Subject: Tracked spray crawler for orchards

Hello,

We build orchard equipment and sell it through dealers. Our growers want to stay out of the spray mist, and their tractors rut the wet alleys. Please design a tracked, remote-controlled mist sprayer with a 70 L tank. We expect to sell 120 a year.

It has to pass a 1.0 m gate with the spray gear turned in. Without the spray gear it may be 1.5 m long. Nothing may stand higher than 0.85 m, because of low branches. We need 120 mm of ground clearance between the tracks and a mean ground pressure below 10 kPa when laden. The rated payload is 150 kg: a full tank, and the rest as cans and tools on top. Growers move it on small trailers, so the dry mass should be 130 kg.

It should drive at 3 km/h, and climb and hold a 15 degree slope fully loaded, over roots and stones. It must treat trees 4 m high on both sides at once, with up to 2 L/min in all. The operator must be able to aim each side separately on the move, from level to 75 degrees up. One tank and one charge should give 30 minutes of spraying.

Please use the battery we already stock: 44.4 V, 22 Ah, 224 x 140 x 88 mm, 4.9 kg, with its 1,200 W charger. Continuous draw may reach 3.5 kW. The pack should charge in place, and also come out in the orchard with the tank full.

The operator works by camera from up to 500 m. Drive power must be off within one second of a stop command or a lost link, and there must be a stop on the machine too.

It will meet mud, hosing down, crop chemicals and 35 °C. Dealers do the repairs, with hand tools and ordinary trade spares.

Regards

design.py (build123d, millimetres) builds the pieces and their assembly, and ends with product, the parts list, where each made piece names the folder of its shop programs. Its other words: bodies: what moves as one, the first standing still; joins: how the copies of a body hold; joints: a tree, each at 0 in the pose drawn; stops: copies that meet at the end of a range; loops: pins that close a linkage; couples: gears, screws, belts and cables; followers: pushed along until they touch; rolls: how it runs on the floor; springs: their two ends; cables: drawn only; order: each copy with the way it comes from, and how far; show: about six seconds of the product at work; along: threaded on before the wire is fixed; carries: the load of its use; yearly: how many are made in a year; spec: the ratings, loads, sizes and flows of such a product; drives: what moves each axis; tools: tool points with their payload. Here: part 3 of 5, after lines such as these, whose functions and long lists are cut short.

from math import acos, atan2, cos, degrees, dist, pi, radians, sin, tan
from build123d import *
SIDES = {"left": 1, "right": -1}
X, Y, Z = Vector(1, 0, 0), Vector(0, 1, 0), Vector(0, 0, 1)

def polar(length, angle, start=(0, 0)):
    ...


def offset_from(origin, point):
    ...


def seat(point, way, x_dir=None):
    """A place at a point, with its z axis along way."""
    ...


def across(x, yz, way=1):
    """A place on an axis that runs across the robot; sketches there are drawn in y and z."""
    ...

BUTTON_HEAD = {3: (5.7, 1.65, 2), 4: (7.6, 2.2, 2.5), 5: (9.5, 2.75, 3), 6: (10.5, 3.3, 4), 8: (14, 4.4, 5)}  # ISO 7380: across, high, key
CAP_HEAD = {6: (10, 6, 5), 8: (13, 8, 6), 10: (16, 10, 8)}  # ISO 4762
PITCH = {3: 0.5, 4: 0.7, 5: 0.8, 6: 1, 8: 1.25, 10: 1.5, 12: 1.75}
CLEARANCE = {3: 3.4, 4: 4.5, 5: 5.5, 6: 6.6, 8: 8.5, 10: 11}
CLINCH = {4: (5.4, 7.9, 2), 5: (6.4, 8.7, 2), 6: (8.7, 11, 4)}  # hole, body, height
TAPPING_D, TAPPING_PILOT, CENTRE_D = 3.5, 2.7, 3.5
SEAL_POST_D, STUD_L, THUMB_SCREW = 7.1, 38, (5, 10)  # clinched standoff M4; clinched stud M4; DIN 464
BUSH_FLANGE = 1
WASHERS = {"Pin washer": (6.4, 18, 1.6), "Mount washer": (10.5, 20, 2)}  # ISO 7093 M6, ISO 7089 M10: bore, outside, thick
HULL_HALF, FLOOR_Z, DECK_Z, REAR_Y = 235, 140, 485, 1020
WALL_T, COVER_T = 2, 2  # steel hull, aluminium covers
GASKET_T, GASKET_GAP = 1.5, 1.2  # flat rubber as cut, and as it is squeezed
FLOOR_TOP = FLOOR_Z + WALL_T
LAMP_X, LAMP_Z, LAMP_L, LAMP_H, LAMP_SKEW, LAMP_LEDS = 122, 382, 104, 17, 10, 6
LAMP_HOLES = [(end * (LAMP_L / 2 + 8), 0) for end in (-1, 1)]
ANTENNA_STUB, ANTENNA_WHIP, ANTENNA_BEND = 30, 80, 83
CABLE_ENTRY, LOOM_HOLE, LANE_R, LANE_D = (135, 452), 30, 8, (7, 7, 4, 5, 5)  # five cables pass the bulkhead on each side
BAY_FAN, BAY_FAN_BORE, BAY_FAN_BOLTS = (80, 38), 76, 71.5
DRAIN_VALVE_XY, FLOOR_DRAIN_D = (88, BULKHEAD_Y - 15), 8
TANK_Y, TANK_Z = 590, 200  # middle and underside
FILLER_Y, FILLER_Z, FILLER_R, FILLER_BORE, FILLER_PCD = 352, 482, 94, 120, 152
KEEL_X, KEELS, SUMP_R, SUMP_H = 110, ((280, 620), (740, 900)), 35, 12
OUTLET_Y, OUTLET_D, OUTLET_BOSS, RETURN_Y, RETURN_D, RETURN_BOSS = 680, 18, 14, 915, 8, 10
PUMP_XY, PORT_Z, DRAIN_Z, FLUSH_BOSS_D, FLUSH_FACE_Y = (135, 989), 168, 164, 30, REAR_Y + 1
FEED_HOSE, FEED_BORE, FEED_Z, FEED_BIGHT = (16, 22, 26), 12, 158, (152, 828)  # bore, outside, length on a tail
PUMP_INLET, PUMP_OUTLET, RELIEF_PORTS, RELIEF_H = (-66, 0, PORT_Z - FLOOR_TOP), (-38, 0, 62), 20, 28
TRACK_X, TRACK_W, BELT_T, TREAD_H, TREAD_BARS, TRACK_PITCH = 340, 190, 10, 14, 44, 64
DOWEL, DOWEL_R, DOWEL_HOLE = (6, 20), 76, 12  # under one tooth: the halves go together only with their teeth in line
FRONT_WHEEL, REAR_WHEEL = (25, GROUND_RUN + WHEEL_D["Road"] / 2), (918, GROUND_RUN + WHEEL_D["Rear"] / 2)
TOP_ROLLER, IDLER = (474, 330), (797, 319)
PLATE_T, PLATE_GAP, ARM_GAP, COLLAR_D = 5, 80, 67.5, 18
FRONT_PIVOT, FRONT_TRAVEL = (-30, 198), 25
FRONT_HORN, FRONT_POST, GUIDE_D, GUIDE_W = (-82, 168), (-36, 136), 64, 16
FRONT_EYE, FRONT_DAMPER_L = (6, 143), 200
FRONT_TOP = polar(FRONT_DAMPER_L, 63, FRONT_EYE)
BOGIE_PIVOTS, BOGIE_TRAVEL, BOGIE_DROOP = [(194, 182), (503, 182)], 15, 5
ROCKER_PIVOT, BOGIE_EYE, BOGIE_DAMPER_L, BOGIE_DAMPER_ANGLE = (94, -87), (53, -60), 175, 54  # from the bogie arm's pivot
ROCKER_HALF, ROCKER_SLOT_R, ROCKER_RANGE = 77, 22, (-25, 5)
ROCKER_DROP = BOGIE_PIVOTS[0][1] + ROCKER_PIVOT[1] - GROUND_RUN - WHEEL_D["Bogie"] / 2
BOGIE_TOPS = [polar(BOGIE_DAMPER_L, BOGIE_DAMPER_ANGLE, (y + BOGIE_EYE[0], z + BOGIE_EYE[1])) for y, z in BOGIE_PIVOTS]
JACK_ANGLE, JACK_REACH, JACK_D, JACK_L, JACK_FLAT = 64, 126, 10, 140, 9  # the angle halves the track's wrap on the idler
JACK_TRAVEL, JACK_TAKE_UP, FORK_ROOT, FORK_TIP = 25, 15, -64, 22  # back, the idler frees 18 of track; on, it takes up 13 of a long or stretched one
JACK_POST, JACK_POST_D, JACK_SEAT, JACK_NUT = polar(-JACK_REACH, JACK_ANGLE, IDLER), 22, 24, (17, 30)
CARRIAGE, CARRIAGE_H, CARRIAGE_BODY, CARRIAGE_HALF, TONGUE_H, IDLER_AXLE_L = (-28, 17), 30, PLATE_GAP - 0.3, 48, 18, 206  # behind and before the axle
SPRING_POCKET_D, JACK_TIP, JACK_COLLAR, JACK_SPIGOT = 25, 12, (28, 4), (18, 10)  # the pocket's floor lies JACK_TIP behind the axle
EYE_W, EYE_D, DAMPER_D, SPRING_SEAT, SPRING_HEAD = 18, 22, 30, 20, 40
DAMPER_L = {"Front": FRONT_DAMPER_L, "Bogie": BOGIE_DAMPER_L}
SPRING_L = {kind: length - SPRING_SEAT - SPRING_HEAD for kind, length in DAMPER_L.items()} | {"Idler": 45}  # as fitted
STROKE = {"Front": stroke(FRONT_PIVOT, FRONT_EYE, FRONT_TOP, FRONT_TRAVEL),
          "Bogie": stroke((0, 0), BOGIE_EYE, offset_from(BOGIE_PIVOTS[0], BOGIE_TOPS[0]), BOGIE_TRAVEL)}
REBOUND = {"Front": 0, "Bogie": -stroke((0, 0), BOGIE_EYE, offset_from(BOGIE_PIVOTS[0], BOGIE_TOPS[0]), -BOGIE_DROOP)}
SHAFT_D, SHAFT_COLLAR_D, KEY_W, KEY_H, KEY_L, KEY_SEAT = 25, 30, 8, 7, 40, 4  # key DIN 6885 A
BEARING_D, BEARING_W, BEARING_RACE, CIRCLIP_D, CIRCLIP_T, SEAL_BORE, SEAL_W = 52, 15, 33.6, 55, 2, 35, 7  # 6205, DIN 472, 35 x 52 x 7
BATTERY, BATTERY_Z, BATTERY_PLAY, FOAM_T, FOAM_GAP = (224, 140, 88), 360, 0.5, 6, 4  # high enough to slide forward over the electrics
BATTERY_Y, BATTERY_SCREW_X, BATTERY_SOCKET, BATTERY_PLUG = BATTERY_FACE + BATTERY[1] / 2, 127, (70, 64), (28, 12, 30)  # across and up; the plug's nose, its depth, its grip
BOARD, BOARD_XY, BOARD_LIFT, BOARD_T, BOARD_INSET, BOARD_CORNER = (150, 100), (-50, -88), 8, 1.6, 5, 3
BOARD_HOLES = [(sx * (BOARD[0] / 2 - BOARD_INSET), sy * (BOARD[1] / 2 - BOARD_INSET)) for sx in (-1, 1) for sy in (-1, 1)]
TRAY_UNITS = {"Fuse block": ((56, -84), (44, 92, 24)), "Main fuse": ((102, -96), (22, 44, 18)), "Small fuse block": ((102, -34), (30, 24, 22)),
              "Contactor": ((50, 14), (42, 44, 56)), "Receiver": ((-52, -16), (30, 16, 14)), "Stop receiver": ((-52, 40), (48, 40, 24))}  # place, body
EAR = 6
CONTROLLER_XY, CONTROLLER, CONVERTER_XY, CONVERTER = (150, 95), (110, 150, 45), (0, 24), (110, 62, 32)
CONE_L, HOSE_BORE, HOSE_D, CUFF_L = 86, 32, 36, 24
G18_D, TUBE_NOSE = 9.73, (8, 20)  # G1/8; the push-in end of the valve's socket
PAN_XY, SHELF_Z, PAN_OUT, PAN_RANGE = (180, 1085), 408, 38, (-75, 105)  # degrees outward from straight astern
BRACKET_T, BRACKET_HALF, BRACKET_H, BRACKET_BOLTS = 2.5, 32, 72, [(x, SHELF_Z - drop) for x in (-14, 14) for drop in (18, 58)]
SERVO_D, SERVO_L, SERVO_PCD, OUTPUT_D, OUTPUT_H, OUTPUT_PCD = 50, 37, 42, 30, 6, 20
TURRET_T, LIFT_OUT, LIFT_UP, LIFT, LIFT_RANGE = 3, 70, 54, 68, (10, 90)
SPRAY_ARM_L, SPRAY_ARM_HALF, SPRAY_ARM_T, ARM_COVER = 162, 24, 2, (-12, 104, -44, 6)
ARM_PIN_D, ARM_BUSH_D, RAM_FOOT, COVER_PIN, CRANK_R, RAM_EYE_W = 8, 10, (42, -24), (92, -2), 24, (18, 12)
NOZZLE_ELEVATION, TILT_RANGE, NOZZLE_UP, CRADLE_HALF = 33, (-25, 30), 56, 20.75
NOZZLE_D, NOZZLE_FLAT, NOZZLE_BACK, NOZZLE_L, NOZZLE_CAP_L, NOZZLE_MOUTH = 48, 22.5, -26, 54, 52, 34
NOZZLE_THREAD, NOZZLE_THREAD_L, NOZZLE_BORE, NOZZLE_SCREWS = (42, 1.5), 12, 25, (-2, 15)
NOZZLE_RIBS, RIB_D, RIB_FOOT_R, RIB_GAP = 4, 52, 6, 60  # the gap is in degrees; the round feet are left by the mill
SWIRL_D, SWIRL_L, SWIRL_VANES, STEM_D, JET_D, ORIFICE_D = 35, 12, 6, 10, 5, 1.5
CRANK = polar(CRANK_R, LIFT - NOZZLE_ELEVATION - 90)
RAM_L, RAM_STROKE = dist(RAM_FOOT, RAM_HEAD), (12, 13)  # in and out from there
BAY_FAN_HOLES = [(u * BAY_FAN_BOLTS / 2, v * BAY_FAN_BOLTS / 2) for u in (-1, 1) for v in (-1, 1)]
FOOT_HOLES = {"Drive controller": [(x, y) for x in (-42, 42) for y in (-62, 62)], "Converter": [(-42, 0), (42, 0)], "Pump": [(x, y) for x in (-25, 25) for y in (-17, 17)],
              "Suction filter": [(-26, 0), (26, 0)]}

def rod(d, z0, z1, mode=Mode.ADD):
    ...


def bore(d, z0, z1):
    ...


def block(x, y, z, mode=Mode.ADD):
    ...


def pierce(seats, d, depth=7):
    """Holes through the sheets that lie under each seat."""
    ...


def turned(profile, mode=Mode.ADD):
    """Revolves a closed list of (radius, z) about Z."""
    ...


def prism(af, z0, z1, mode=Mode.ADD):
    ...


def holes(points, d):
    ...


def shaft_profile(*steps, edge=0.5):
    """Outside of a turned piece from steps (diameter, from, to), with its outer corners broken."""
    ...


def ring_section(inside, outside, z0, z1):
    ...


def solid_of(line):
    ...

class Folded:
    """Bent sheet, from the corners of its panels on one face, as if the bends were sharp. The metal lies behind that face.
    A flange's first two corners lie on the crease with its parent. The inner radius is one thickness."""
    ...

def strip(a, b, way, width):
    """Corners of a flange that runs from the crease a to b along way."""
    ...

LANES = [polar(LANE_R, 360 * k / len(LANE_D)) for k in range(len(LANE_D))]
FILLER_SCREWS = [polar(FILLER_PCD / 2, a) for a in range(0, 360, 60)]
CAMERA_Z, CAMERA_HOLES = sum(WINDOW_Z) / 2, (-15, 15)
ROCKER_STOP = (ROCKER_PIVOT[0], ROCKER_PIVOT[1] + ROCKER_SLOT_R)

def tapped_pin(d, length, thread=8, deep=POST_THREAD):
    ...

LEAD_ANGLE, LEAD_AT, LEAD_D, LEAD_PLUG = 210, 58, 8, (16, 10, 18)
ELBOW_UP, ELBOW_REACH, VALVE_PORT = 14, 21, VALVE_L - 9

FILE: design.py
def make_elbow():
    with BuildPart() as elbow:
        rod(G18_D, -6, 0)
        prism(13, 0, 5)
        rod(11, 5, ELBOW_UP)
        with Locations(Location((0, 0, ELBOW_UP), (0, 90, 0))):
            rod(12.8, -6.4, ELBOW_REACH - 2.5)
            bore(6.1, 4, ELBOW_REACH)
            bore(4.2, -2, 4)
        bore(4.2, -6, ELBOW_UP)
    return elbow.part


def make_elbow_collar():
    with BuildPart() as collar:
        with Locations(Location((0, 0, ELBOW_UP), (0, 90, 0))):
            rod(12, ELBOW_REACH - 2.5, ELBOW_REACH)
            bore(6.1, 0, ELBOW_REACH)
    return collar.part


def make_blower_plug():
    """Plug and socket, mated; the motor's lead and the cable from the fuse block end in them."""
    with BuildPart() as pair:
        with BuildSketch():
            SlotOverall(*LEAD_PLUG[:2])
            Circle(3.5, mode=Mode.SUBTRACT)
        extrude(amount=LEAD_PLUG[2])
    return pair.part


def make_hose_cuff():
    """The smooth end of the corrugated air hose."""
    with BuildPart() as cuff:
        turned([(HOSE_BORE / 2, 0), (HOSE_D / 2 + 1, 0), (HOSE_D / 2 + 1, CUFF_L - 2), (HOSE_D / 2, CUFF_L), (HOSE_BORE / 2, CUFF_L)])
    return cuff.part


def make_hose_clip():
    r = HOSE_D / 2 + 1
    with BuildPart() as clip:
        rod(2 * r + 1.6, 0, 9)
        with Locations(Location((0, r + 3, 4.5), (0, 90, 0))):
            rod(8, -7, 7)
            rod(5.5, 7, 12)
        bore(2 * r, 0, 9)
    return clip.part


# ================================================================ spray arms
SERVO_HOLES = [polar(SERVO_PCD / 2, a) for a in (45, 135, 225, 315)]
OUTPUT_HOLES = [polar(OUTPUT_PCD / 2, a) for a in (45, 135, 225, 315)]
TURRET_Y = SPRAY_ARM_HALF - SPRAY_ARM_T + OUTPUT_H


def tail_bracket_sheet():
    """About the pan axis, the shelf's top on z = 0."""
    w, wall = BRACKET_HALF, REAR_Y - PAN_XY[1]
    sheet = Folded(BRACKET_T, Z, [(-w, wall, 0), (w, wall, 0), (w, 10, 0), (14, 30, 0), (-14, 30, 0), (-w, 10, 0)])
    sheet.flange(strip((6 - w, wall, 0), (w - 6, wall, 0), -Z, BRACKET_H))
    for side in SIDES.values():
        sheet.flange([(side * w, wall + 6, 0), (side * w, 8, 0), (side * w, 8, -14), (side * w, wall + 10, -44), (side * w, wall, -44), (side * w, wall, -16), (side * w, wall + 6, -16)])  # its toe bears on the wall
    return sheet


def make_tail_bracket():
    """Carries the pan actuator on the rear wall"""
    with BuildPart() as bracket:
        add(tail_bracket_sheet().solid())
        pierce([(0, 0)], OUTPUT_D + 1)
        pierce(SERVO_HOLES, CLEARANCE[3])
        pierce([seat((x, REAR_Y - PAN_XY[1], z - SHELF_Z), -Y) for x, z in BRACKET_BOLTS], CLEARANCE[6] + 0.4)
    return bracket.part


def turret_sheet():
    """About the pan axis, x toward the arm."""
    y = TURRET_Y + TURRET_T
    sheet = Folded(TURRET_T, -Z, [(-18, y, 0), (-18, -10, 0), (-10, -18, 0), (12, -18, 0), (26, 6, 0), (26, y, 0)])
    upright = [(-18, 0), (26, 0), (26, 8), (LIFT_OUT + 18, LIFT_UP - 10), (LIFT_OUT + 18, LIFT_UP + 8), (LIFT_OUT + 8, LIFT_UP + 18), (LIFT_OUT - 12, LIFT_UP + 18), (-18, 18)]
    sheet.flange([(x, y, z) for x, z in upright])
    return sheet


LIFT_AXIS = Pos(LIFT_OUT, 0, LIFT_UP)


def make_turret():
    with BuildPart() as turret:
        add(turret_sheet().solid())
        pierce([seat((*p, 0), -Z) for p in OUTPUT_HOLES], CLEARANCE[4], 4)
        pierce([LIFT_AXIS * seat((x, TURRET_Y + TURRET_T, z), Y) for x, z in OUTPUT_HOLES], CLEARANCE[4], 4)
    return turret.part


ARM_WEB = [(-8, 30), (SPRAY_ARM_L - 30, 18)]
ARM_LEAD_AT = 116


def spray_arm_sheet():
    """A channel, about the lift axis; x runs along it and the web lies at +z."""
    w, tip = SPRAY_ARM_HALF, SPRAY_ARM_L
    sheet = Folded(SPRAY_ARM_T, Vector(ARM_WEB[0][1] - ARM_WEB[1][1], 0, ARM_WEB[1][0] - ARM_WEB[0][0]), [(x, side * w, z) for (x, z), side in zip(ARM_WEB + ARM_WEB[::-1], (1, 1, -1, -1))])
    cheek = [*ARM_WEB, (tip + 6, 12), (tip + 14, 2), (tip + 10, -12), (118, -16), (56, -33), (-8, -29), (-27, -12), (-27, 12)]
    for side in SIDES.values():
        sheet.flange([(x, side * w, z) for x, z in cheek])
    return sheet


def through_cheeks(points, d, half):
    with Locations(*[seat((x, 0, z), Y) for x, z in points]):
        bore(d, -half - 1, half + 1)


def on_arm_web(x):
    (x0, z0), (x1, z1) = ARM_WEB
    return seat((x, 0, z0 + (z1 - z0) * (x - x0) / (x1 - x0)), (z0 - z1, 0, x1 - x0))


def make_spray_arm():
    with BuildPart() as arm:
        add(spray_arm_sheet().solid())
        through_cheeks([RAM_FOOT, COVER_PIN, (SPRAY_ARM_L, 0)], CLEARANCE[4], SPRAY_ARM_HALF)
        pierce([seat((0, SPRAY_ARM_HALF, 0), Y)], OUTPUT_D + 1)
        pierce([seat((x, SPRAY_ARM_HALF, z), Y) for x, z in SERVO_HOLES], CLEARANCE[3])
        pierce([on_arm_web(ARM_LEAD_AT)], 12, 3)
    return arm.part


def arm_cover_sheet():
    (start, end, low, high), w = ARM_COVER, SPRAY_ARM_HALF + COVER_T
    sheet = Folded(COVER_T, -Z, [(start, -w, low), (end, -w, low), (end, w, low), (start, w, low)])
    sheet.flange([(x, -w, z) for x, z in ((start, low), (end, low), (end, high - 6), (end - 6, high), (start + 6, high), (start, high - 6))])
    sheet.flange([(x, w, z) for x, z in ((start, low), (end, low), (end, high - 6), (end - 6, high), (30, high), (30, -18), (16, -31), (start, -31))])  # clears the lift actuator
    return sheet


def make_arm_cover():
    with BuildPart() as cover:
        add(arm_cover_sheet().solid())
        through_cheeks([RAM_FOOT, COVER_PIN], CLEARANCE[4], SPRAY_ARM_HALF + COVER_T)
    return cover.part


CRADLE_TOP = NOZZLE_UP - NOZZLE_FLAT


def nozzle_cradle_sheet():
    """About the tilt axis, x along the nozzle."""
    w, (cx, cz) = CRADLE_HALF, CRANK
    sheet = Folded(SPRAY_ARM_T, Z, [(-10, -w, CRADLE_TOP), (22, -w, CRADLE_TOP), (22, w, CRADLE_TOP), (-10, w, CRADLE_TOP)])
    cheek = [(-10, CRADLE_TOP), (22, CRADLE_TOP), (22, 20), (16, 0), (cx + 8, cz), (cx + 4, cz - 6), (cx - 5, cz - 6), (-10, -5)]
    for side in SIDES.values():
        sheet.flange([(x, side * w, z) for x, z in cheek])
    return sheet


def make_nozzle_cradle():
    with BuildPart() as cradle:
        add(nozzle_cradle_sheet().solid())
        through_cheeks([(0, 0)], ARM_BUSH_D, CRADLE_HALF)
        through_cheeks([CRANK], CLEARANCE[4], CRADLE_HALF)
        pierce([(x, 0, CRADLE_TOP) for x in NOZZLE_SCREWS], CLEARANCE[4], 3)
    return cradle.part


ARM_PIN_L, CRANK_PIN_L, ARM_PIN_RUN_D, ARM_PIN_THREAD = 2 * (SPRAY_ARM_HALF - SPRAY_ARM_T), 2 * (CRADLE_HALF - SPRAY_ARM_T), ARM_PIN_D - 0.05, 10


def make_arm_pin():
    return tapped_pin(ARM_PIN_RUN_D, ARM_PIN_L, 4, ARM_PIN_THREAD)


def make_crank_pin():
    return tapped_pin(ARM_PIN_RUN_D, CRANK_PIN_L, 4, ARM_PIN_THREAD)


NOZZLE_FRONT = NOZZLE_BACK + NOZZLE_L
SHELL_END = NOZZLE_FRONT + NOZZLE_THREAD_L
SWIRL_AT = SHELL_END - SWIRL_L
THREAD_RELIEF = (39.6, 3)
SHELL_PROFILE = [(HOSE_BORE / 2 - 1, NOZZLE_BACK - CUFF_L), (HOSE_BORE / 2, NOZZLE_BACK - CUFF_L + 2), (HOSE_BORE / 2, NOZZLE_BACK), (HOSE_D / 2 + 1, NOZZLE_BACK), (RIB_D / 2, NOZZLE_BACK + 25),
                 (RIB_D / 2, NOZZLE_FRONT - 2.5), (NOZZLE_D / 2 - 0.5, NOZZLE_FRONT), (NOZZLE_THREAD[0] / 2, NOZZLE_FRONT), (NOZZLE_THREAD[0] / 2, SHELL_END - 1), (NOZZLE_THREAD[0] / 2 - 1, SHELL_END)]
SHELL_INSIDE = [(NOZZLE_BORE / 2, NOZZLE_BACK - CUFF_L), (NOZZLE_BORE / 2, SWIRL_AT), (SWIRL_D / 2, SWIRL_AT), (SWIRL_D / 2, SHELL_END - 0.5), (SWIRL_D / 2 + 0.5, SHELL_END)]


def make_nozzle_shell():
    """z runs with the air, from above the tilt axis; the flat at -y sits on the cradle."""
    with BuildPart() as shell:
        turned(SHELL_PROFILE + SHELL_INSIDE[::-1])
        turned(ring_section(THREAD_RELIEF[0], NOZZLE_D, NOZZLE_FRONT, NOZZLE_FRONT + THREAD_RELIEF[1]), Mode.SUBTRACT)
        with BuildSketch(Plane.XY.offset(NOZZLE_BACK)):  # the barrel between its ribs
            with BuildLine(mode=Mode.PRIVATE) as gap:
                CenterArc((0, 0), NOZZLE_D / 2 + RIB_FOOT_R, -RIB_GAP / 2, RIB_GAP)
            with PolarLocations(0, NOZZLE_RIBS):
                SlotArc(gap.edge(), 2 * RIB_FOOT_R)
        extrude(amount=NOZZLE_L, mode=Mode.SUBTRACT)
        block((-20, 20), (-NOZZLE_D, -NOZZLE_FLAT), (NOZZLE_BACK, NOZZLE_FRONT), Mode.SUBTRACT)
        with Locations(*[seat((0, 0, z), -Y) for z in NOZZLE_SCREWS]):
            bore(4, 0, NOZZLE_D)
    return shell.part

CAP_END, CAP_FLOOR, CAP_RELIEF, THROAT_D = NOZZLE_FRONT + NOZZLE_CAP_L, SHELL_END + 0.2, (42.4, 3), 22
CAP_PROFILE = [(NOZZLE_D / 2 - 0.5, NOZZLE_FRONT), (NOZZLE_D / 2, NOZZLE_FRONT + 0.5), (NOZZLE_D / 2, NOZZLE_FRONT + 18), (NOZZLE_MOUTH / 2 + 1, CAP_END - 1), (NOZZLE_MOUTH / 2, CAP_END)]
CAP_INSIDE = [(NOZZLE_THREAD[0] / 2, NOZZLE_FRONT), (NOZZLE_THREAD[0] / 2, CAP_FLOOR), (SWIRL_D / 2 - 1.5, CAP_FLOOR), (THROAT_D / 2, CAP_END - 6), (THROAT_D / 2, CAP_END)]


def make_nozzle_cap():
    """Narrows the air round the jet, and shuts the swirl core in."""
    with BuildPart() as cap:
        turned(CAP_PROFILE + CAP_INSIDE[::-1])
        bore(CAP_RELIEF[0], CAP_FLOOR - CAP_RELIEF[1], CAP_FLOOR)
    return cap.part


JET_L, JET_TAIL, JET_BORE, JET_AF, JET_RELIEF, STEM_BORE = 9, 6, 2, 8, (3.8, 1.5), 4.2
STEM_L, STEM_THREAD = CAP_END - SWIRL_AT - JET_L - 3, JET_TAIL + 2


def make_swirl_core():
    """Vanes that spin the air; no liquid touches them"""
    with BuildPart() as core:
        with Locations((0, 0, SWIRL_L / 2)), PolarLocations(11, SWIRL_VANES):
            Box(12, 1.4, 2 * SWIRL_L, rotation=(25, 0, 0))
        rod(SWIRL_D - 0.3, 0, SWIRL_L, Mode.INTERSECT)
        turned(ring_section(SWIRL_D - 4.4, SWIRL_D - 0.3, 0, SWIRL_L))
        rod(STEM_D + 4, 0, SWIRL_L)
        bore(STEM_D + 0.2, 0, SWIRL_L)
    return core.part


def make_jet_stem():
    """Leads the liquid from the tube's fitting through the swirl core to the jet"""
    with BuildPart() as stem:
        turned(solid_of(shaft_profile((STEM_D, 0, STEM_L))))
        bore(STEM_BORE, 0, STEM_L)
        bore(JET_D, 0, STEM_THREAD)
        bore(JET_D, STEM_L - STEM_THREAD, STEM_L)
    return stem.part


JET_PROFILE = [(JET_D / 2 - 0.5, -JET_TAIL), (JET_D / 2, 0.5 - JET_TAIL), (JET_D / 2, -JET_RELIEF[1]), (JET_RELIEF[0] / 2, -JET_RELIEF[1]), (JET_RELIEF[0] / 2, 0), (4.7, 0), (4.7, 3.5), (1.5, JET_L)]


def make_jet():
    """Screws into the stem on thread tape, and comes out for cleaning once the cap is off"""
    with BuildPart() as jet:
        prism(JET_AF, -JET_TAIL, JET_L)
        turned(solid_of(JET_PROFILE), Mode.INTERSECT)
        turned([(0, -JET_TAIL), (JET_BORE / 2, -JET_TAIL), (JET_BORE / 2, JET_L - 4), (0, JET_L - 3.4)], Mode.SUBTRACT)
        bore(ORIFICE_D, 0, JET_L)
    return jet.part


FITTING_THREAD, FITTING_H = 4, 16.7


def make_tube_fitting():
    """Push-in fitting M5 for the 4 mm tube, with its sealing ring"""
    with BuildPart() as fitting:
        turned(shank(JET_D, FITTING_THREAD) + [(4.9, 0), (4.9, 14.5), (2.95, 14.5), (2.95, 15.6), (4, 15.6), (4, FITTING_H), (0, FITTING_H)])
        prism(10, 0, 4)
        bore(2.5, -FITTING_THREAD, FITTING_H)
        bore(4.2, FITTING_H - 15, FITTING_H)
    return fitting.part


def make_actuator_case():
    """Its mounting face lies on z = 0."""
    with BuildPart() as case:
        turned([(0, -SERVO_L), (SERVO_D / 2, -SERVO_L, 2), (SERVO_D / 2, 0), (OUTPUT_D / 2 + 0.05, 0), (OUTPUT_D / 2 + 0.05, -3), (OUTPUT_D / 2 + 2.05, -3), (OUTPUT_D / 2 + 2.05, -9), (0, -9)])
        with Locations(*SERVO_HOLES):
            bore(3, 0, -8)
    return case.part


def make_actuator_output():
    with BuildPart() as output:
        rod(OUTPUT_D, -4, OUTPUT_H)
        rod(OUTPUT_D + 4, -8.95, -3.05)
        with Locations(*OUTPUT_HOLES):
            bore(4, OUTPUT_H, OUTPUT_H - 9)
    return output.part


RAM_BODY_L, RAM_ROD_D = 84, 8


def ram_eye(z, width):
    with Locations(Location((0, 0, z), (0, 90, 0))):
        rod(13, -width / 2, width / 2)
        bore(ARM_PIN_D, -width, width)


def make_ram_body():
    """Linear servo, from its rear eye; z runs toward the rod's eye."""
    with BuildPart() as body:
        block((-RAM_EYE_W[0] / 2, RAM_EYE_W[0] / 2), (-9, 9), (8, 52))
        fillet(body.edges().filter_by(Axis.Z), 3)
        block((-5, 5), (-4, 4), (4, 8))
        rod(12, 52, RAM_BODY_L - 16)
        ram_eye(0, RAM_EYE_W[0])
        bore(RAM_ROD_D + 0.1, 14, RAM_BODY_L)
    return body.part


def make_ram_rod():
    with BuildPart() as push:
        rod(RAM_ROD_D, 36, RAM_L - 5)
        ram_eye(RAM_L, RAM_EYE_W[1])
    return push.part


# ================================================================ bought units of tank, electrics and panels
RING_H, RING_SEAT, LID_BORE = 12, 5, 112


def make_filler_ring():
    with BuildPart() as ring:
        turned([(LID_BORE / 2 - 5, -8), (FILLER_BORE / 2 - 0.5, -8), (FILLER_BORE / 2 - 0.5, 0), (84, 0), (84, RING_H, 3), (LID_BORE / 2, RING_H), (LID_BORE / 2, -4), (LID_BORE / 2 - 5, -4)])
        with Locations(*FILLER_SCREWS):
            bore(CLEARANCE[4], 0, RING_H)
            bore(8.5, RING_SEAT, RING_H)
    return ring.part


def make_filler_lid():
    top = RING_H + 13
    with BuildPart() as lid:
        turned([(1, 0), (LID_BORE / 2, 0), (LID_BORE / 2, RING_H), (71, RING_H), (70, top, 4), (58, top, 2), (54, top - 8), (18, top - 8), (16, top + 3, 2), (1, top + 3)])  # the middle hole is its vent
        with Locations((0, 0, top - 4.5)), PolarLocations(36, 4):
            Box(42, 5, 8)  # grips
    return lid.part


def make_strainer_basket():
    with BuildPart() as basket:
        turned([(0, -110), (42, -110), (50, -4), (LID_BORE / 2 - 0.5, -4), (LID_BORE / 2 - 0.5, -0.2), (49, -0.2), (41, -109), (0, -109)])
        with Locations((0, 0, -60)), PolarLocations(46, 8):
            Box(16, 22, 80, mode=Mode.SUBTRACT)  # windows; their mesh is left out
    return basket.part


G12_D, G34_D, G_PITCH = 20.955, 26.441, 1.814  # G1/2, G3/4


def make_outlet_boss():
    with BuildPart() as boss:
        turned([(G12_D / 2, OUTLET_BOSS), (15, OUTLET_BOSS), (15, 3), (22, 3), (22, 0), (OUTLET_D / 2, 0), (OUTLET_D / 2, 2), (G12_D / 2, 2)])
    return boss.part


def make_return_boss():
    with BuildPart() as boss:
        turned([(G18_D / 2, RETURN_BOSS), (9, RETURN_BOSS), (9, 3), (15, 3), (15, 0), (RETURN_D / 2, 0), (RETURN_D / 2, 2), (G18_D / 2, 2)])
    return boss.part


OUTLET_Z, FEED_ELBOW_L, FLY_NUT = TANK_Z - SUMP_H - OUTLET_BOSS, 18, (12, 6)  # to the tail's root; the nut's thread and its collar


def make_outlet_elbow():
    """From the outlet boss's face; its hose tail points to +x."""
    drop, tip = OUTLET_Z - FEED_Z, FEED_ELBOW_L + FEED_HOSE[2]
    with BuildPart() as elbow:
        rod(G12_D, -drop, 11)
        prism(24, -5, 0)
        with Locations(seat((0, 0, -drop), X)):
            rod(22, -12, FEED_ELBOW_L)
            rod(FEED_HOSE[0], 0, tip)
            bore(FEED_BORE, -7, tip)
        bore(FEED_BORE + 1, -drop, 11)
    return elbow.part


def make_feed_union():
    """Hose tail with a fly nut that fingers turn; it seals on the filter's inlet, at z = 0. Nut, tail and washer are drawn as one"""
    deep, collar = FLY_NUT
    with BuildPart() as union:
        rod(33, -deep, collar)
        block((-20, 20), (-2, 2), (-deep, collar))
        rod(FEED_HOSE[0], 0, collar + FEED_HOSE[2])
        bore(G34_D, -deep, 0)
        bore(FEED_BORE, 0, collar + FEED_HOSE[2])
    return union.part


FILTER_NOSE, FILTER_BACK, FILTER_AXIS, FILTER_H, FILTER_TAIL_X, FLUSH_THREAD = 36, FLUSH_FACE_Y - PUMP_XY[1], DRAIN_Z - FLOOR_TOP, 58, 36, 12


def make_suction_filter():
    """Shut-off valve and filter bowl in one, on its own foot: the inlet toward -y, a hose tail to each side, and the flush port toward +y."""
    with BuildPart() as unit:
        block((-32, 32), (-12, 12), (0, 12))
        rod(40, 0, FILTER_H)
        rod(14, 0, FILTER_H + 4)
        block((-16, 16), (-4, 4), (FILTER_H + 4, FILTER_H + 12))  # the valve's knob
        with Locations(seat((0, 0, FILTER_AXIS), Y)):
            rod(G34_D, -FILTER_NOSE, 0)
            rod(FLUSH_BOSS_D, 0, FILTER_BACK)
        with Locations(seat((0, 0, PORT_Z - FLOOR_TOP), X)):
            rod(9, -FILTER_TAIL_X, FILTER_TAIL_X)
            bore(6, -FILTER_TAIL_X, FILTER_TAIL_X)
        bore(30, FILTER_AXIS - 7, FILTER_H - 6)
        with Locations(seat((0, 0, FILTER_AXIS), Y)):
            bore(FEED_BORE, -FILTER_NOSE, FILTER_BACK)
            bore(G12_D, FILTER_BACK - FLUSH_THREAD, FILTER_BACK)
        feet("Suction filter")
    return unit.part


COCK_D = G12_D  # thread, major diameter
COCK_BORE = 10  # bore
COCK_L = 48  # length, end to end
COCK_DEEP = 11  # depth of the female thread
COCK_MALE = 10.5  # length of the male thread
COCK_AF = 25  # both hexagons, across flats
COCK_BALL = 14.0  # ball diameter
COCK_STEM = 5  # stem diameter
COCK_H = 30  # from the pipe's axis to the handle's top
COCK_REACH = 26  # length of the T handle
COCK_SEAT = COCK_L / 2 - COCK_MALE
COCK_Y, PLUG_THREAD, DRAIN_WASHER = FLUSH_FACE_Y + GASKET_GAP + COCK_SEAT, 10, (21, 26, GASKET_T)


def make_drain_cock():
    """Mini ball valve G1/2, about its ball; the male thread points to -x, the stem to +z"""
    with BuildPart() as body:
        with BuildSketch(Plane.YZ.offset(COCK_MALE - COCK_L / 2)):
            Circle(COCK_AF / 2 - 0.5)
        extrude(amount=COCK_L - COCK_MALE - 1)
        with BuildSketch(Plane.YZ.offset(COCK_L / 2)):
            RegularPolygon(COCK_AF / 2, 6, major_radius=False)
        extrude(amount=-COCK_DEEP - 2)
        with BuildSketch(Plane.YZ.offset(COCK_MALE - COCK_L / 2)):  # a second hexagon, to screw the male end in
            RegularPolygon(COCK_AF / 2, 6, major_radius=False)
        extrude(amount=5)
        with BuildSketch(Plane.YZ.offset(-COCK_L / 2)):
            Circle(COCK_D / 2)
        extrude(amount=COCK_MALE + 1)
        chamfer(body.edges().group_by(Axis.X)[0], 0.06 * COCK_D)
        Cylinder(COCK_STEM / 2 + 2.5, 0.62 * COCK_H, align=(Align.CENTER, Align.CENTER, Align.MIN))  # the stem's neck
        with Locations(Rotation(0, 90, 0)):
            Cylinder(COCK_BORE / 2, COCK_L, mode=Mode.SUBTRACT)
        with Locations(Location(((COCK_L - COCK_DEEP) / 2, 0, 0), (0, 90, 0))):
            Cylinder(COCK_D / 2, COCK_DEEP, mode=Mode.SUBTRACT)
        Sphere(COCK_BALL / 2 + 0.15, mode=Mode.SUBTRACT)
        Cylinder(COCK_STEM / 2 + 0.1, COCK_H, align=(Align.CENTER, Align.CENTER, Align.MIN), mode=Mode.SUBTRACT)
    return body.part


def make_drain_cock_handle():
    low = 0.62 * COCK_H + 0.3
    with BuildPart() as handle:
        Sphere(COCK_BALL / 2)
        Cylinder(COCK_STEM / 2, low + 1, align=(Align.CENTER, Align.CENTER, Align.MIN))
        with Locations(Rotation(0, 90, 0)):
            Cylinder(COCK_BORE / 2, COCK_L, mode=Mode.SUBTRACT)
        with BuildSketch(Plane.XY.offset(low)):
            Circle(COCK_STEM / 2 + 2.5)
            SlotOverall(COCK_REACH, 5.5)
        extrude(amount=COCK_H - low)
        fillet(handle.faces().sort_by(Axis.Z)[-1].edges(), 0.8)
        with Locations((0, 0, COCK_H)):  # the screw that holds it on the stem
            Cylinder(2.2, 2.4, mode=Mode.SUBTRACT)
            with Locations((0, 0, -0.7)):
                Cylinder(2, 1.2)
                Box(2.6, 0.6, 1.4, mode=Mode.SUBTRACT)
    return handle.part


def make_drain_plug():
    """Shuts the cock's outlet, so that a knocked handle lets nothing out"""
    with BuildPart() as plug:
        turned(shank(G12_D, PLUG_THREAD) + [(13, 0), (13, 3.5), (12.5, 4), (0, 4)])
        prism(10, -3.5, 4, Mode.SUBTRACT)
    return plug.part


def make_drain_valve():
    """Pushed through the floor from above; its bill lets water out and none in. The bill is drawn round and shut"""
    r = FLOOR_DRAIN_D / 2
    with BuildPart() as valve:
        turned([(0, -8), (2.5, -4), (2.5, 0.8), (r + 2, 0.8), (r + 2, 0), (r, 0), (r, -WALL_T), (r + 0.8, -WALL_T), (1, -9), (0, -9)])
    return valve.part


RELIEF_STEM = 10


def make_relief_valve():
    """Its stem plugs into the pump's outlet; the port above it leads to the nozzle, the other one back to the tank."""
    with BuildPart() as valve:
        block((-RELIEF_PORTS - 8, 8), (-8, 8), (3, RELIEF_H))
        fillet(valve.edges().filter_by(Axis.Z), 5)
        rod(6, -RELIEF_STEM, 3)
        with Locations(seat((0, 0, 11), X)):
            rod(12, 0, 22)  # the spring's cap, which sets the pressure
        bore(4, -RELIEF_STEM, RELIEF_H)
        with Locations((0, 0), (-RELIEF_PORTS, 0)):
            bore(6.1, RELIEF_H - RELIEF_STEM, RELIEF_H)
    return valve.part


def feet(name):
    with Locations(*FOOT_HOLES[name]):
        bore(4, 0, 10)


def make_pump():
    with BuildPart() as pump:
        block((-32, 32), (-23, 23), (0, 12))
        block((-52, -22), (-23, 23), (4, 50))
        with Locations(seat((0, 0, PUMP_INLET[2]), X)):
            rod(40, -22, 56)
            rod(9, PUMP_INLET[0], -52)
            bore(6, PUMP_INLET[0], -40)
        with Locations(PUMP_OUTLET[:2]):
            rod(13, 50, PUMP_OUTLET[2])
            bore(6, 50, PUMP_OUTLET[2])
            bore(4, PUMP_INLET[2], PUMP_OUTLET[2])
        feet("Pump")
    return pump.part


TAIL_GRIP = 12
SUCTION_HOSE = (9, 14, PUMP_XY[0] + PUMP_INLET[0] - FILTER_TAIL_X + 2 * TAIL_GRIP)  # bore, outside, long


def make_ear_clip(hose):
    with BuildPart() as clip:
        rod(hose[1] + 1.2, 0, 7)
        block((hose[1] / 2, hose[1] / 2 + 3.5), (-3.5, 3.5), (0, 7))
        bore(hose[1], 0, 7)
    return clip.part


def finned_case(name, size):
    w, l, h = size
    with BuildPart() as case:
        block((-w / 2, w / 2), (-l / 2, l / 2), (0, h))
        fillet(case.edges().filter_by(Axis.Z), 4)
        with Locations(*[(side * w / 2, 0, z) for side in (-1, 1) for z in range(14, h - 4, 7)]):
            Box(12, l - 16, 3.5, mode=Mode.SUBTRACT)
        feet(name)
    return case.part


CONTROLLER_PORTS = {"supply": (-40, -60), "bus": (-22, -60), "phases": (37, -20), "halls": (37, 20)}
CONVERTER_PORTS, SOCKET_H = {"in": (8, -6), "out": (-8, -6)}, 8


def make_drive_controller():
    with BuildPart() as unit:
        add(finned_case("Drive controller", CONTROLLER))
        with Locations(*[(side * x, y) for side in (-1, 1) for x, y in CONTROLLER_PORTS.values()]):
            rod(15, CONTROLLER[2], CONTROLLER[2] + SOCKET_H)  # keyed sockets, on both sides for either hand
    return unit.part


def make_converter():
    with BuildPart() as unit:
        add(finned_case("Converter", CONVERTER))
        with Locations(*CONVERTER_PORTS.values()):
            rod(12, CONVERTER[2], CONVERTER[2] + SOCKET_H)
    return unit.part


def make_bay_fan_case():
    """It draws from z = 0, and blows toward +z."""
    side, deep = BAY_FAN
    with BuildPart() as case:
        with BuildSketch():
            RectangleRounded(side, side, 4)
            holes([(0, 0)], BAY_FAN_BORE)
            holes(BAY_FAN_HOLES, 4)
        extrude(amount=deep)
        rod(38, deep - 4, deep)
        with Locations((0, 0, deep - 2)), PolarLocations(0, 2, angular_range=180):
            Box(side - 2, 4, 4)
        rod(8, deep - 28, deep)
    return case.part


def make_bay_fan_rotor():
    deep = BAY_FAN[1]
    with BuildPart() as rotor:
        rod(38, deep - 34, deep - 4.2)
        with Locations((0, 0, deep - 19)), PolarLocations(26, 5):
            Box(19, 1.5, 28, rotation=(45, 0, 0))
        bore(8.1, deep - 28.1, deep)
    return rotor.part


SOCKET_SEAT = seat((BATTERY_SOCKET[0], -BATTERY[1] / 2, BATTERY_SOCKET[1]), -Y, X)
BATTERY_PORTS = {"plus": (7, -4), "minus": (-7, -4), "charge": (0, 8)}  # in the plug's back


def make_battery():
    """Its socket and its grip face forward."""
    w, l, h = BATTERY
    with BuildPart() as pack:
        block((-w / 2, w / 2), (-l / 2, l / 2), (0, h))
        fillet(pack.edges(), 4)
        with Locations(SOCKET_SEAT):
            bore(BATTERY_PLUG[0], 0, -BATTERY_PLUG[1])
        with BuildSketch(Plane((-20, -l / 2, BATTERY_SOCKET[1]))):
            RectangleRounded(110, 56, 12)
            RectangleRounded(94, 44, 6, mode=Mode.SUBTRACT)
        extrude(amount=7, both=True)
    return pack.part


def make_battery_plug():
    """Pulled, it parts the pack from everything else. Its key and latch are left out"""
    d, deep, grip = BATTERY_PLUG
    with BuildPart() as plug:
        turned(solid_of(shaft_profile((d, 0.5 - deep, 0), (d + 6, 0, grip), edge=1)))
    return plug.part


TERMINALS = {"Fuse block": {"plus": (12, -38), "minus": (-12, 38), "converter": (-12, 20), "left drive": (12, 38), "right drive": (-12, 2),
                            "left blower": (12, 2), "right blower": (-12, -18), "coil minus": (12, -18), "left speed": (12, 20), "right speed": (-12, -38)},
             "Contactor": {"in": (10, 14), "out": (-10, 14), "feed": (10, 0), "coil minus": (-10, 0), "button": (-10, -14), "stop": (10, -14), "run": (0, -7), "radio": (0, 7)},
             "Main fuse": {"in": (0, 14), "tap": (0, 0), "out": (0, -14)},
             "Small fuse block": {"coil in": (8, 6), "coil out": (8, -6), "charge in": (-8, 6), "charge out": (-8, -6)},
             "Receiver": {"antenna": (-10, 0), "camera": (3, 0), "board": (-3, 0)}, "Stop receiver": {"antenna": (-14, -8), "relays": (14, -8)}}


def make_tray_unit(name):
    w, l, h = TRAY_UNITS[name][1]
    with BuildPart() as unit:
        block((-w / 2, w / 2), (-l / 2, l / 2), (0, h))
        fillet(unit.edges().filter_by(Axis.Z), 2)
        block((-7, 7), (-l / 2 - 2 * EAR + 1, l / 2 + 2 * EAR - 1), (0, WALL_T))
        pierce([(0, end * (l / 2 + EAR)) for end in (-1, 1)], CLEARANCE[4])
        with Locations(*TERMINALS[name].values()):
            rod(min(10, l / 3), h, h + SOCKET_H)
    return unit.part


def make_control_board():
    """Receiver input, two RS-485 buses, watchdog, blade fuses, and the switches for pumps, brakes and lamps"""
    with BuildPart() as board:
        with BuildSketch():
            RectangleRounded(*BOARD, BOARD_CORNER)
            holes(BOARD_HOLES, 3.2)
        extrude(amount=BOARD_T)
    return board.part


LAMP_DEEP, LAMP_THREAD = 14, 8


def make_lamp_body():
    """Its face lies on z = 0, behind the panel."""
    with BuildPart() as lamp:
        with BuildSketch():
            RectangleRounded(LAMP_L + 26, LAMP_H + 9, 4)
        extrude(amount=-LAMP_DEEP)
        with Locations(*LAMP_HOLES):
            bore(3, 0, -LAMP_THREAD)
    return lamp.part


def make_lamp_lens():
    with BuildPart() as lens:
        block((-LAMP_L / 2 + 6, LAMP_L / 2 - 6), (-7.5, 7.5), (0, 1))
        with BuildPart(mode=Mode.PRIVATE) as led:
            turned([(0, 1), (7, 1), (5.5, 4.5, 4), (0, 4.5)])
        with GridLocations((LAMP_L - 27) / (LAMP_LEDS - 1), 0, LAMP_LEDS, 1):
            add(led.part)
    return lens.part


def make_camera():
    with BuildPart() as camera:
        block((-20, 20), (-13, 13), (-20, 0))
        rod(16, 0, 16)
        bore(11, 15, 16)
        with Locations(*[(x, 0) for x in CAMERA_HOLES]):
            bore(3, 0, -7)
    return camera.part


SMA_D, SMA_PITCH = 6.35, 0.706  # SMA socket, 1/4-36


def make_antenna_base():
    with BuildPart() as base:
        rod(8, -9, 0)
        prism(15, 0, 4)
        rod(SMA_D, 4, 12)
    return base.part


def make_antenna_whip():
    """Hinged rubber antenna, folded toward +y."""
    with BuildPart() as whip:
        rod(10, 4, ANTENNA_STUB - 3)
        bore(SMA_D, 4, 13)
        with Locations(Location((0, 0, ANTENNA_STUB), (0, 90, 0))):
            rod(11, -4.5, 4.5)
        with BuildPart(mode=Mode.PRIVATE) as taper:
            turned([(0, 0), (4.2, 0), (3, ANTENNA_WHIP, 2), (0, ANTENNA_WHIP)])
        with Locations(Location((0, 0, ANTENNA_STUB), (-ANTENNA_BEND, 0, 0))):
            add(taper.part)
    return whip.part


def panel_part(thread, deep, *face):
    """A threaded body behind z = 0, and the profile that shows before it."""
    with BuildPart() as part:
        turned([(0, -deep), (thread / 2, -deep), (thread / 2, 0), *face])
    return part.part


def make_power_button():
    return panel_part(12, 20, (7.5, 0), (7, 2), (4.5, 2), (4.5, 3.5), (0, 3.5))


def make_stop_button_body():
    return panel_part(22, 45, (14.75, 0), (14.75, 11), (9, 11), (9, 20), (0, 20))


def make_stop_button_head():
    with BuildPart() as head:
        turned([(0, 20), (12, 20), (20, 28), (20, 36, 4), (0, 39)])
    return head.part


def make_charge_socket():
    return panel_part(22, 24, (14, 0), (14, 3), (12, 3), (12, 14, 2), (0, 14))


GLAND_H, GLAND_BORE = 23, 8


def make_gland():
    with BuildPart() as gland:
        turned([(0, -8), (8, -8), (8, 7), (9.5, 7), (9.5, GLAND_H, 4), (0, GLAND_H)])
        prism(19, 0, 5)
        prism(19.4, 8, 15)
        bore(GLAND_BORE, -8, GLAND_H)
    return gland.part


SMALL_GROMMET, LARGE_GROMMET = (12, 8, 16), (LOOM_HOLE, 24, 35)  # hole, bore, flange


def grommet(size):
    """Pushed in from one side; its barb springs out behind the sheet."""
    r, inside, rim = (d / 2 for d in size)
    with BuildPart() as ring:
        turned([(inside, 2, 0.4), (rim, 2, 0.8), (rim, 0, 0.8), (r, 0), (r, -WALL_T), (r + 1, -WALL_T), (r - 0.5, -WALL_T - 2), (inside, -WALL_T - 2, 0.4)])
    return ring.part


def make_small_grommet():
    return grommet(SMALL_GROMMET)


def make_large_grommet():
    return grommet(LARGE_GROMMET)


def make_cable_entry():
    """A grommet that is shut by a membrane; each cable is pushed through a hole of its own, which grips and seals it."""
    with BuildPart() as entry:
        add(make_large_grommet())
        rod(LARGE_GROMMET[1] + 1, -WALL_T, 1)
        for lane, d in zip(LANES, LANE_D):
            pierce([lane], d)
    return entry.part


# ================================================================ standard parts
def shank(d, length):
    return [(0, -length), (d / 2 - min(0.12 * d, 0.6), -length), (d / 2, -length + min(0.12 * d, 0.6)), (d / 2, 0)]


def make_button_screw(d, length):
    across_head, high, key = BUTTON_HEAD[d]
    with BuildPart() as screw:
        turned(shank(d, length) + [(across_head / 2, 0), (across_head / 2, 0.15 * high), (0.455 * across_head, 0.4 * high), (0.21 * across_head, high), (0, high)])
        prism(key, 0.45 * high, high, Mode.SUBTRACT)
    return screw.part


def make_cap_screw(d, length):
    across_head, high, key = CAP_HEAD[d]
    with BuildPart() as screw:
        turned(shank(d, length) + [(across_head / 2, 0), (across_head / 2, 0.9 * high), (0.45 * across_head, high), (0, high)])
        prism(key, 0.45 * high, high, Mode.SUBTRACT)
    return screw.part


def make_jack_screw():
    with BuildPart() as screw:
        turned(shank(JACK_D, JACK_L) + [(0, 0)])
        prism(16, 0, 6.4)
    return screw.part


def make_thumb_screw():
    """The knurl is left out"""
    with BuildPart() as screw:
        turned(shank(*THUMB_SCREW) + [(5, 0), (5, 7.5), (10, 7.5, 0.5), (10, 11.5, 0.5), (0, 11.5)])
    return screw.part


def make_thumb_nut():
    with BuildPart() as nut:
        rod(8, 0, 5.2)
        rod(16, 5.2, 9.2)
        bore(4, 0, 9.2)
    return nut.part


def make_stud():
    with BuildPart() as stud:
        turned([(0, 0), (2, 0), (2, STUD_L - 0.5), (1.55, STUD_L), (0, STUD_L)])
    return stud.part


def make_dowel():
    with BuildPart() as pin:
        turned(solid_of(shaft_profile((DOWEL[0], 0, DOWEL[1]), edge=0.6)))
    return pin.part


def make_tapping_screw(length):
    with BuildPart() as screw:
        turned([(0, -length), (0.35, -length), (TAPPING_D / 2, 2.8 - length), (TAPPING_D / 2, 0), (3.3, 0), (3.3, 1.7), (2.25, 2.9), (0, 2.9)])
        with Locations((0, 0, 2.9)), PolarLocations(0, 2, angular_range=180):
            Box(3.6, 0.8, 2.6, mode=Mode.SUBTRACT)
    return screw.part


def make_nut(d, af, high, insert=0):
    with BuildPart() as nut:
        prism(af, 0, high)
        turned([(0, 0), (af / 2, 0), (0.6 * af, 0.06 * af), (0.6 * af, high - 0.06 * af), (af / 2, high), (0, high)], Mode.INTERSECT)
        if insert:
            turned([(0, high), (0.47 * af, high), (0.4 * af, high + insert), (0, high + insert)])
        bore(d, 0, high + insert)
    return nut.part


def make_panel_nut(d, pitch, af, high):
    with BuildPart() as nut:
        prism(af, 0, high)
        bore(d, 0, high)
    return nut.part


def make_clinch_nut(d):
    hole, body, high = CLINCH[d]
    with BuildPart() as nut:
        rod(body, 0, high)
        rod(hole, -0.9, 0)
        bore(d, -0.9, high)
    return nut.part


def make_ring(inside, outside, high, edge_at=None):
    """edge_at: the diameter whose edges are broken."""
    with BuildPart() as ring:
        turned(ring_section(inside, outside, 0, high))
        if edge_at:
            chamfer(ring.edges().filter_by(GeomType.CIRCLE).filter_by(lambda edge: abs(2 * edge.radius - edge_at) < 0.01), 0.5)
    return ring.part


def make_bush(inside, outside, length, flange):
    with BuildPart() as bush:
        turned([(inside / 2, BUSH_FLANGE), (flange / 2, BUSH_FLANGE), (flange / 2, 0), (outside / 2, 0), (outside / 2, BUSH_FLANGE + 0.8 - length),
                (outside / 2 - 0.3, BUSH_FLANGE - length), (inside / 2, BUSH_FLANGE - length)])
    return bush.part


def make_key():
    with BuildPart() as key:
        with BuildSketch():
            SlotOverall(KEY_L, KEY_W)
        extrude(amount=KEY_H)
    return key.part


def make_circlip():
    with BuildPart() as ring:
        with BuildSketch():
            Circle(CIRCLIP_D / 2)
            with Locations((0, -0.9)):
                Circle(CIRCLIP_D / 2 - 3.8, mode=Mode.SUBTRACT)
            Rectangle(7.6, CIRCLIP_D, align=(Align.CENTER, Align.MAX), mode=Mode.SUBTRACT)
        extrude(amount=CIRCLIP_T)
    return ring.part


def make_shaft_seal():
    r, out = SEAL_BORE / 2, BEARING_D / 2
    with BuildPart() as seal:
        turned([(out - 0.5, 0), (out, 0.7), (out, SEAL_W - 0.7), (out - 0.5, SEAL_W), (out - 2.3, SEAL_W), (out - 2.3, 2), (r + 2.1, 2), (r + 2.5, 6.2), (r + 1.6, 6.6), (r, 5), (r + 1.4, 2), (r, 0.4), (r + 1.5, 0)])
    return seal.part


# ================================================================ where each copy stands, what it moves with, and how it goes in
PLACES, BODIES, JOINS, JOINTS, STOPS, LOOPS, COUPLES, FOLLOWERS, COILS, DRIVES, TOOLS, CABLES = {}, {"hull": []}, [], [], [], [], [], [], [], [], [], []
OVER = Rot(180, 0, 0)


def xyz(v):
    return [round(c, 4) for c in Vector(v)]


def spot(place, *point):
    return (place * Pos(*point)).position


def way_of(place, way=Z):
    return spot(place, *way) - place.position


def put(piece, place, body):
    PLACES.setdefault(piece, []).append(place)
    BODIES.setdefault(body, []).append(f"{piece}-{len(PLACES[piece])}")
    return BODIES[body][-1]


def copies(piece, shape):
    return [place * shape for place in PLACES[piece]]


def join(how, parts, *others):
    JOINS.extend([part, other, how] for part in ([parts] if isinstance(parts, str) else parts) for other in others)


def joint(name, on, at, axis, kind="hinge", **more):
    """The body that a joint moves has the joint's name."""
    JOINTS.append({"name": name, "type": kind, "on": on, "moves": name, "at": xyz(at), "axis": xyz(axis), **more})
    return name


def drive(name, by, rated, peak, speed, brake=False):
    DRIVES.append({"joint": name, "by": by, "rated": rated, "peak": peak, "speed": speed, "brake": brake})


class Steps(list):
    """An order of assembly; what it fits belongs to its body, unless another is named."""

    def __init__(self, body="hull"):
        super().__init__()
        self.body = body

    def step(self, names, way, travel):
        moves = {"path": [xyz(move) for move in way]} if isinstance(way, list) else {"from": xyz(way), "travel": travel}
        self.append({"put": names, **(moves if self else {})})

    def fit(self, piece, places, way=None, travel=40, body=None, then=None):
        """One copy for a place, or a list of them for a list. Without a way, each comes in along its own z."""
        many, by_way = isinstance(places, list), {}
        for place in places if many else [places]:
            by_way.setdefault(None if way else tuple(xyz(way_of(place))), []).append(put(piece, place, body or self.body))
        for own, names in by_way.items():
            self.step(names, [Vector(way or own) * travel, then] if then else way or own, travel)
        count = len(PLACES[piece])
        return [f"{piece}-{k + 1}" for k in range(count - len(places), count)] if many else f"{piece}-{count}"

    def unit(self, parts, place, way=None, travel=40):
        """The parts of one bought unit, each as piece, or (piece, body), or (piece, body, place)."""
        parts = [(part,) if isinstance(part, str) else part for part in parts]
        names = [put(part[0], part[2] if len(part) > 2 else place, part[1] if len(part) > 1 else self.body) for part in parts]
        self.step(names, way or way_of(place), travel)
        return names

    def group(self, name, steps, way, travel=0):
        self.append({"group": name, "steps": steps})
        self.step(["@" + name], way, travel)

    def clinch(self, size, sheet, seats, stack, then=None):
        """Presses a nut into the back of a sheet, a stack's thickness under each screw."""
        join("press", self.fit(f"Clinch nut M{size}", [s * Pos(0, 0, -stack) * OVER for s in seats], travel=5, then=then), sheet)

    def seal_posts(self, sheet, seats, then=None):
        """Presses a tapped post through a sheet under each screw; the cover is drawn down on the posts, which sets the squeeze of its foam."""
        join("press", self.fit("Seal post", [s * Pos(0, 0, -COVER_T) * OVER for s in seats], travel=8, then=then), sheet)


def track_place(side, u, yz, way=1):
    """u is measured along x from the middle of the track."""
    return across(side * TRACK_X + u, yz, way)


def plate_place(side, face, gap, yz=(0, 0)):
    return track_place(side, gap / 2 if face > 0 else -gap / 2 - PLATE_T, yz)


def plate_screws(steps, side, face, gap, points):
    steps.fit("Plate screw", [track_place(side, face * (gap / 2 + PLATE_T), p, face) for p in points], travel=25)


def pin_screws(steps, side, face, gap, points):
    seats = [track_place(side, face * (gap / 2 + PLATE_T), p, face) for p in points]
    steps.fit("Pin washer", seats, travel=10)
    steps.fit("Pin screw", [s * Pos(0, 0, WASHERS["Pin washer"][2]) for s in seats], travel=20)


def shifted(origin, offset):
    return (origin[0] + offset[0], origin[1] + offset[1])


def damper(name, side, kind, arm, eye, top):
    """A coil-over between an arm and the frame; its own ends are the arm's stops."""
    place = seat((side * TRACK_X, *eye), (0, *offset_from(eye, top)), X)
    barrel = joint(f"{name} damper", "hull", (side * TRACK_X, *top), X)
    piston = joint(f"{name} damper rod", barrel, place.position, way_of(place), "slide", range=[-REBOUND[kind], STROKE[kind]])
    steps, head = Steps(barrel), DAMPER_L[kind] - SPRING_HEAD
    parts = steps.unit([f"{kind} damper body", (f"{kind} damper rod", piston)], place)
    coil = steps.fit(f"{kind} spring", place * Pos(0, 0, SPRING_SEAT), travel=200)
    steps.fit("Preload ring", place * Pos(0, 0, head), travel=60)
    COILS.append({"copy": coil, "from": [piston, xyz(spot(place, 0, 0, SPRING_SEAT))], "to": [barrel, xyz(spot(place, 0, 0, head))]})
    LOOPS.append({"between": [piston, arm], "at": xyz(place.position), "axis": xyz(X)})
    STOPS.extend({"joint": arm, "at": end, "between": parts} for end in JOINTS[-3]["range"])
    return steps


def lower_spacer(steps, side, face, point):
    steps.fit("Lower spacer", track_place(side, face * ARM_GAP / 2, point, -face), X * side, 90)


def hang_damper(steps, name, side, kind, eye, top):
    """Spacer, damper and spacer go on the arm's pin from outside."""
    lower_spacer(steps, side, -side, eye)
    steps.group(f"{name} coil-over", damper(name, side, kind, steps.body, eye, top), X * side, 90)
    lower_spacer(steps, side, side, eye)


def arm_plate(piece, body, side, face, pivot, bushed):
    steps = Steps(body)
    plate = steps.fit(piece, plate_place(side, face, ARM_GAP, pivot))
    join("press", steps.fit("Pivot bush", [track_place(side, face * (ARM_GAP / 2 + PLATE_T), p, face) for p in bushed], travel=15), plate)
    return steps, plate


def front_arm(hand, side):
    body, pins = joint(f"{hand} front arm", "hull", (side * TRACK_X, *FRONT_PIVOT), X, range=[0, FRONT_TRAVEL]), [FRONT_EYE, FRONT_HORN]
    steps, _ = arm_plate("Front arm", body, side, -side, FRONT_PIVOT, [FRONT_PIVOT])
    steps.fit("Arm post", track_place(side, 0, FRONT_POST), X * side)
    plate_screws(steps, side, -side, ARM_GAP, [FRONT_POST])
    steps.fit("Tie pin", [track_place(side, 0, p) for p in pins], X * side)
    pin_screws(steps, side, -side, ARM_GAP, pins)
    steps.fit("Front axle", track_place(side, 0, FRONT_WHEEL), X * side, 80)
    hang_damper(steps, f"{hand} front", side, "Front", FRONT_EYE, FRONT_TOP)
    lower_spacer(steps, side, -side, FRONT_HORN)
    horn = track_place(side, 0, FRONT_HORN)
    guide = joint(f"{hand} guide roller", body, horn.position, X)
    steps.unit([("Guide roller", guide), ("Guide roller bearings", body, horn * Pos(0, 0, -EYE_W / 2))], horn, X * side, 60)
    lower_spacer(steps, side, side, FRONT_HORN)
    steps.group(f"{body} outer plate", arm_plate("Front arm", body, side, side, FRONT_PIVOT, [FRONT_PIVOT])[0], X * side, 80)
    plate_screws(steps, side, side, ARM_GAP, [FRONT_POST])
    pin_screws(steps, side, side, ARM_GAP, pins)
    return steps, [("front wheel", body, "Road", FRONT_WHEEL, ARM_GAP / 2 + PLATE_T, True)]

def bogie(hand, side, k):
    name, pivot, wheels = f"{hand} bogie {k + 1}", BOGIE_PIVOTS[k], []
    hub, eye = shifted(pivot, ROCKER_PIVOT), shifted(pivot, BOGIE_EYE)
    body = joint(f"{name} arm", "hull", (side * TRACK_X, *pivot), X, range=[-BOGIE_DROOP, BOGIE_TRAVEL], holds_by="load")  # as drawn the ground carries it; it drops into a hollow
    steps, inner = arm_plate("Bogie arm", body, side, -side, pivot, [pivot, hub])
    pins = [steps.fit(piece, track_place(side, 0, p), X * side) for piece, p in (("Damper pin", eye), ("Stop pin", shifted(pivot, ROCKER_STOP)))]
    hang_damper(steps, name, side, "Bogie", eye, BOGIE_TOPS[k])
    outer_steps, outer = arm_plate("Bogie arm", body, side, side, pivot, [pivot, hub])
    steps.group(f"{body} outer plate", outer_steps, X * side, 40)
    join("press", pins, inner, outer)
    steps.body = joint(f"{name} rocker", body, (side * TRACK_X, *hub), X, range=list(ROCKER_RANGE), after={body: BOGIE_TRAVEL}, holds_by="load")  # the ground tilts it at any height of its arm; on a flat floor only with the arm up
    axles = [shifted(hub, (way * ROCKER_HALF, -ROCKER_DROP)) for way in (-1, 1)]
    steps.fit("Pivot pin", track_place(side, 0, hub), X * side, 100)
    steps.fit("Rocker", plate_place(side, -side, PLATE_GAP, hub), X * -side)
    pin_screws(steps, side, -side, PLATE_GAP, [hub])
    steps.fit("Axle", [track_place(side, 0, p) for p in axles], X * side, 80)
    rocker = steps.fit("Rocker", plate_place(side, side, PLATE_GAP, hub), X * side, 80)
    pin_screws(steps, side, side, PLATE_GAP, [hub])
    STOPS.extend({"joint": steps.body, "at": end, "between": [rocker, pins[1]]} for end in ROCKER_RANGE)
    return steps, [(f"bogie wheel {2 * k + n + 1}", steps.body, "Bogie", p, PLATE_GAP / 2 + PLATE_T, False) for n, p in enumerate(axles)]


def tensioner(steps, hand, side):
    """A spring on the jack screw pushes the idler's carriage along its fork, and takes up what track the front arm frees; a pull in the top run sets the carriage back on the screw's tip.
    A socket reaches the screw's head from below; the long lock nut stands above the plates, where a spanner reaches it from the side."""
    way, turns = Vector(0, *polar(1, JACK_ANGLE)), JACK_TRAVEL / PITCH[JACK_D] * 360
    slanted = lambda point: track_place(side, 0, point) * Rot(0, 0, JACK_ANGLE)
    behind = lambda length, facing: seat((side * TRACK_X, *polar(-length, JACK_ANGLE, IDLER)), way * facing, X)
    idler = joint(f"{hand} idler", "hull", (side * TRACK_X, *IDLER), way, "slide", range=[-JACK_TRAVEL, 0])  # at 0 a new track holds it on the tip; it goes JACK_TAKE_UP further on a longer track, and on slack as far as IDLER_STOP
    jack, lock, holder, foot = f"{hand} jack screw", f"{hand} jack nut", Steps(), JACK_TIP + SPRING_L["Idler"]
    post = holder.fit("Jack post", slanted(JACK_POST) * Rot(0, 0, 180))
    screw = holder.fit("Jack screw", behind(JACK_TIP + JACK_L, -1), travel=JACK_L, body=jack)
    nut = holder.fit("Jack nut", behind(JACK_REACH - JACK_FLAT, 1), travel=JACK_L, body=lock)
    holder.fit("Jack collar", behind(foot + JACK_COLLAR[1], 1), travel=60, body=jack)
    coil = holder.fit("Idler spring", behind(foot, 1), travel=60, body=jack)
    COILS.append({"copy": coil, "from": [jack, xyz(behind(foot, 1).position)], "to": [idler, xyz(behind(JACK_TIP, 1).position)]})
    joint(jack, "hull", behind(0, 1).position, way, "screw", pitch=PITCH[JACK_D], range=[-turns, 0], after={lock: turns}, holds_by=[nut, post])
    joint(lock, jack, behind(0, 1).position, way, "screw", pitch=PITCH[JACK_D], range=[0, turns], holds_by=[nut, post])
    FOLLOWERS.append({"joint": idler, "between": [holder.fit("Idler carriage", slanted(IDLER), way, 60, idler), screw], "toward": -1})
    steps.group(f"{hand} tensioner", holder, X * side, 60)  # with the screw backed off, the heel goes in behind the hook; the outer plate follows
    steps.fit("Idler axle", slanted(IDLER), X * side, 200, idler)
    return [("idler wheel", idler, "Road", IDLER, CARRIAGE_HALF, False)]
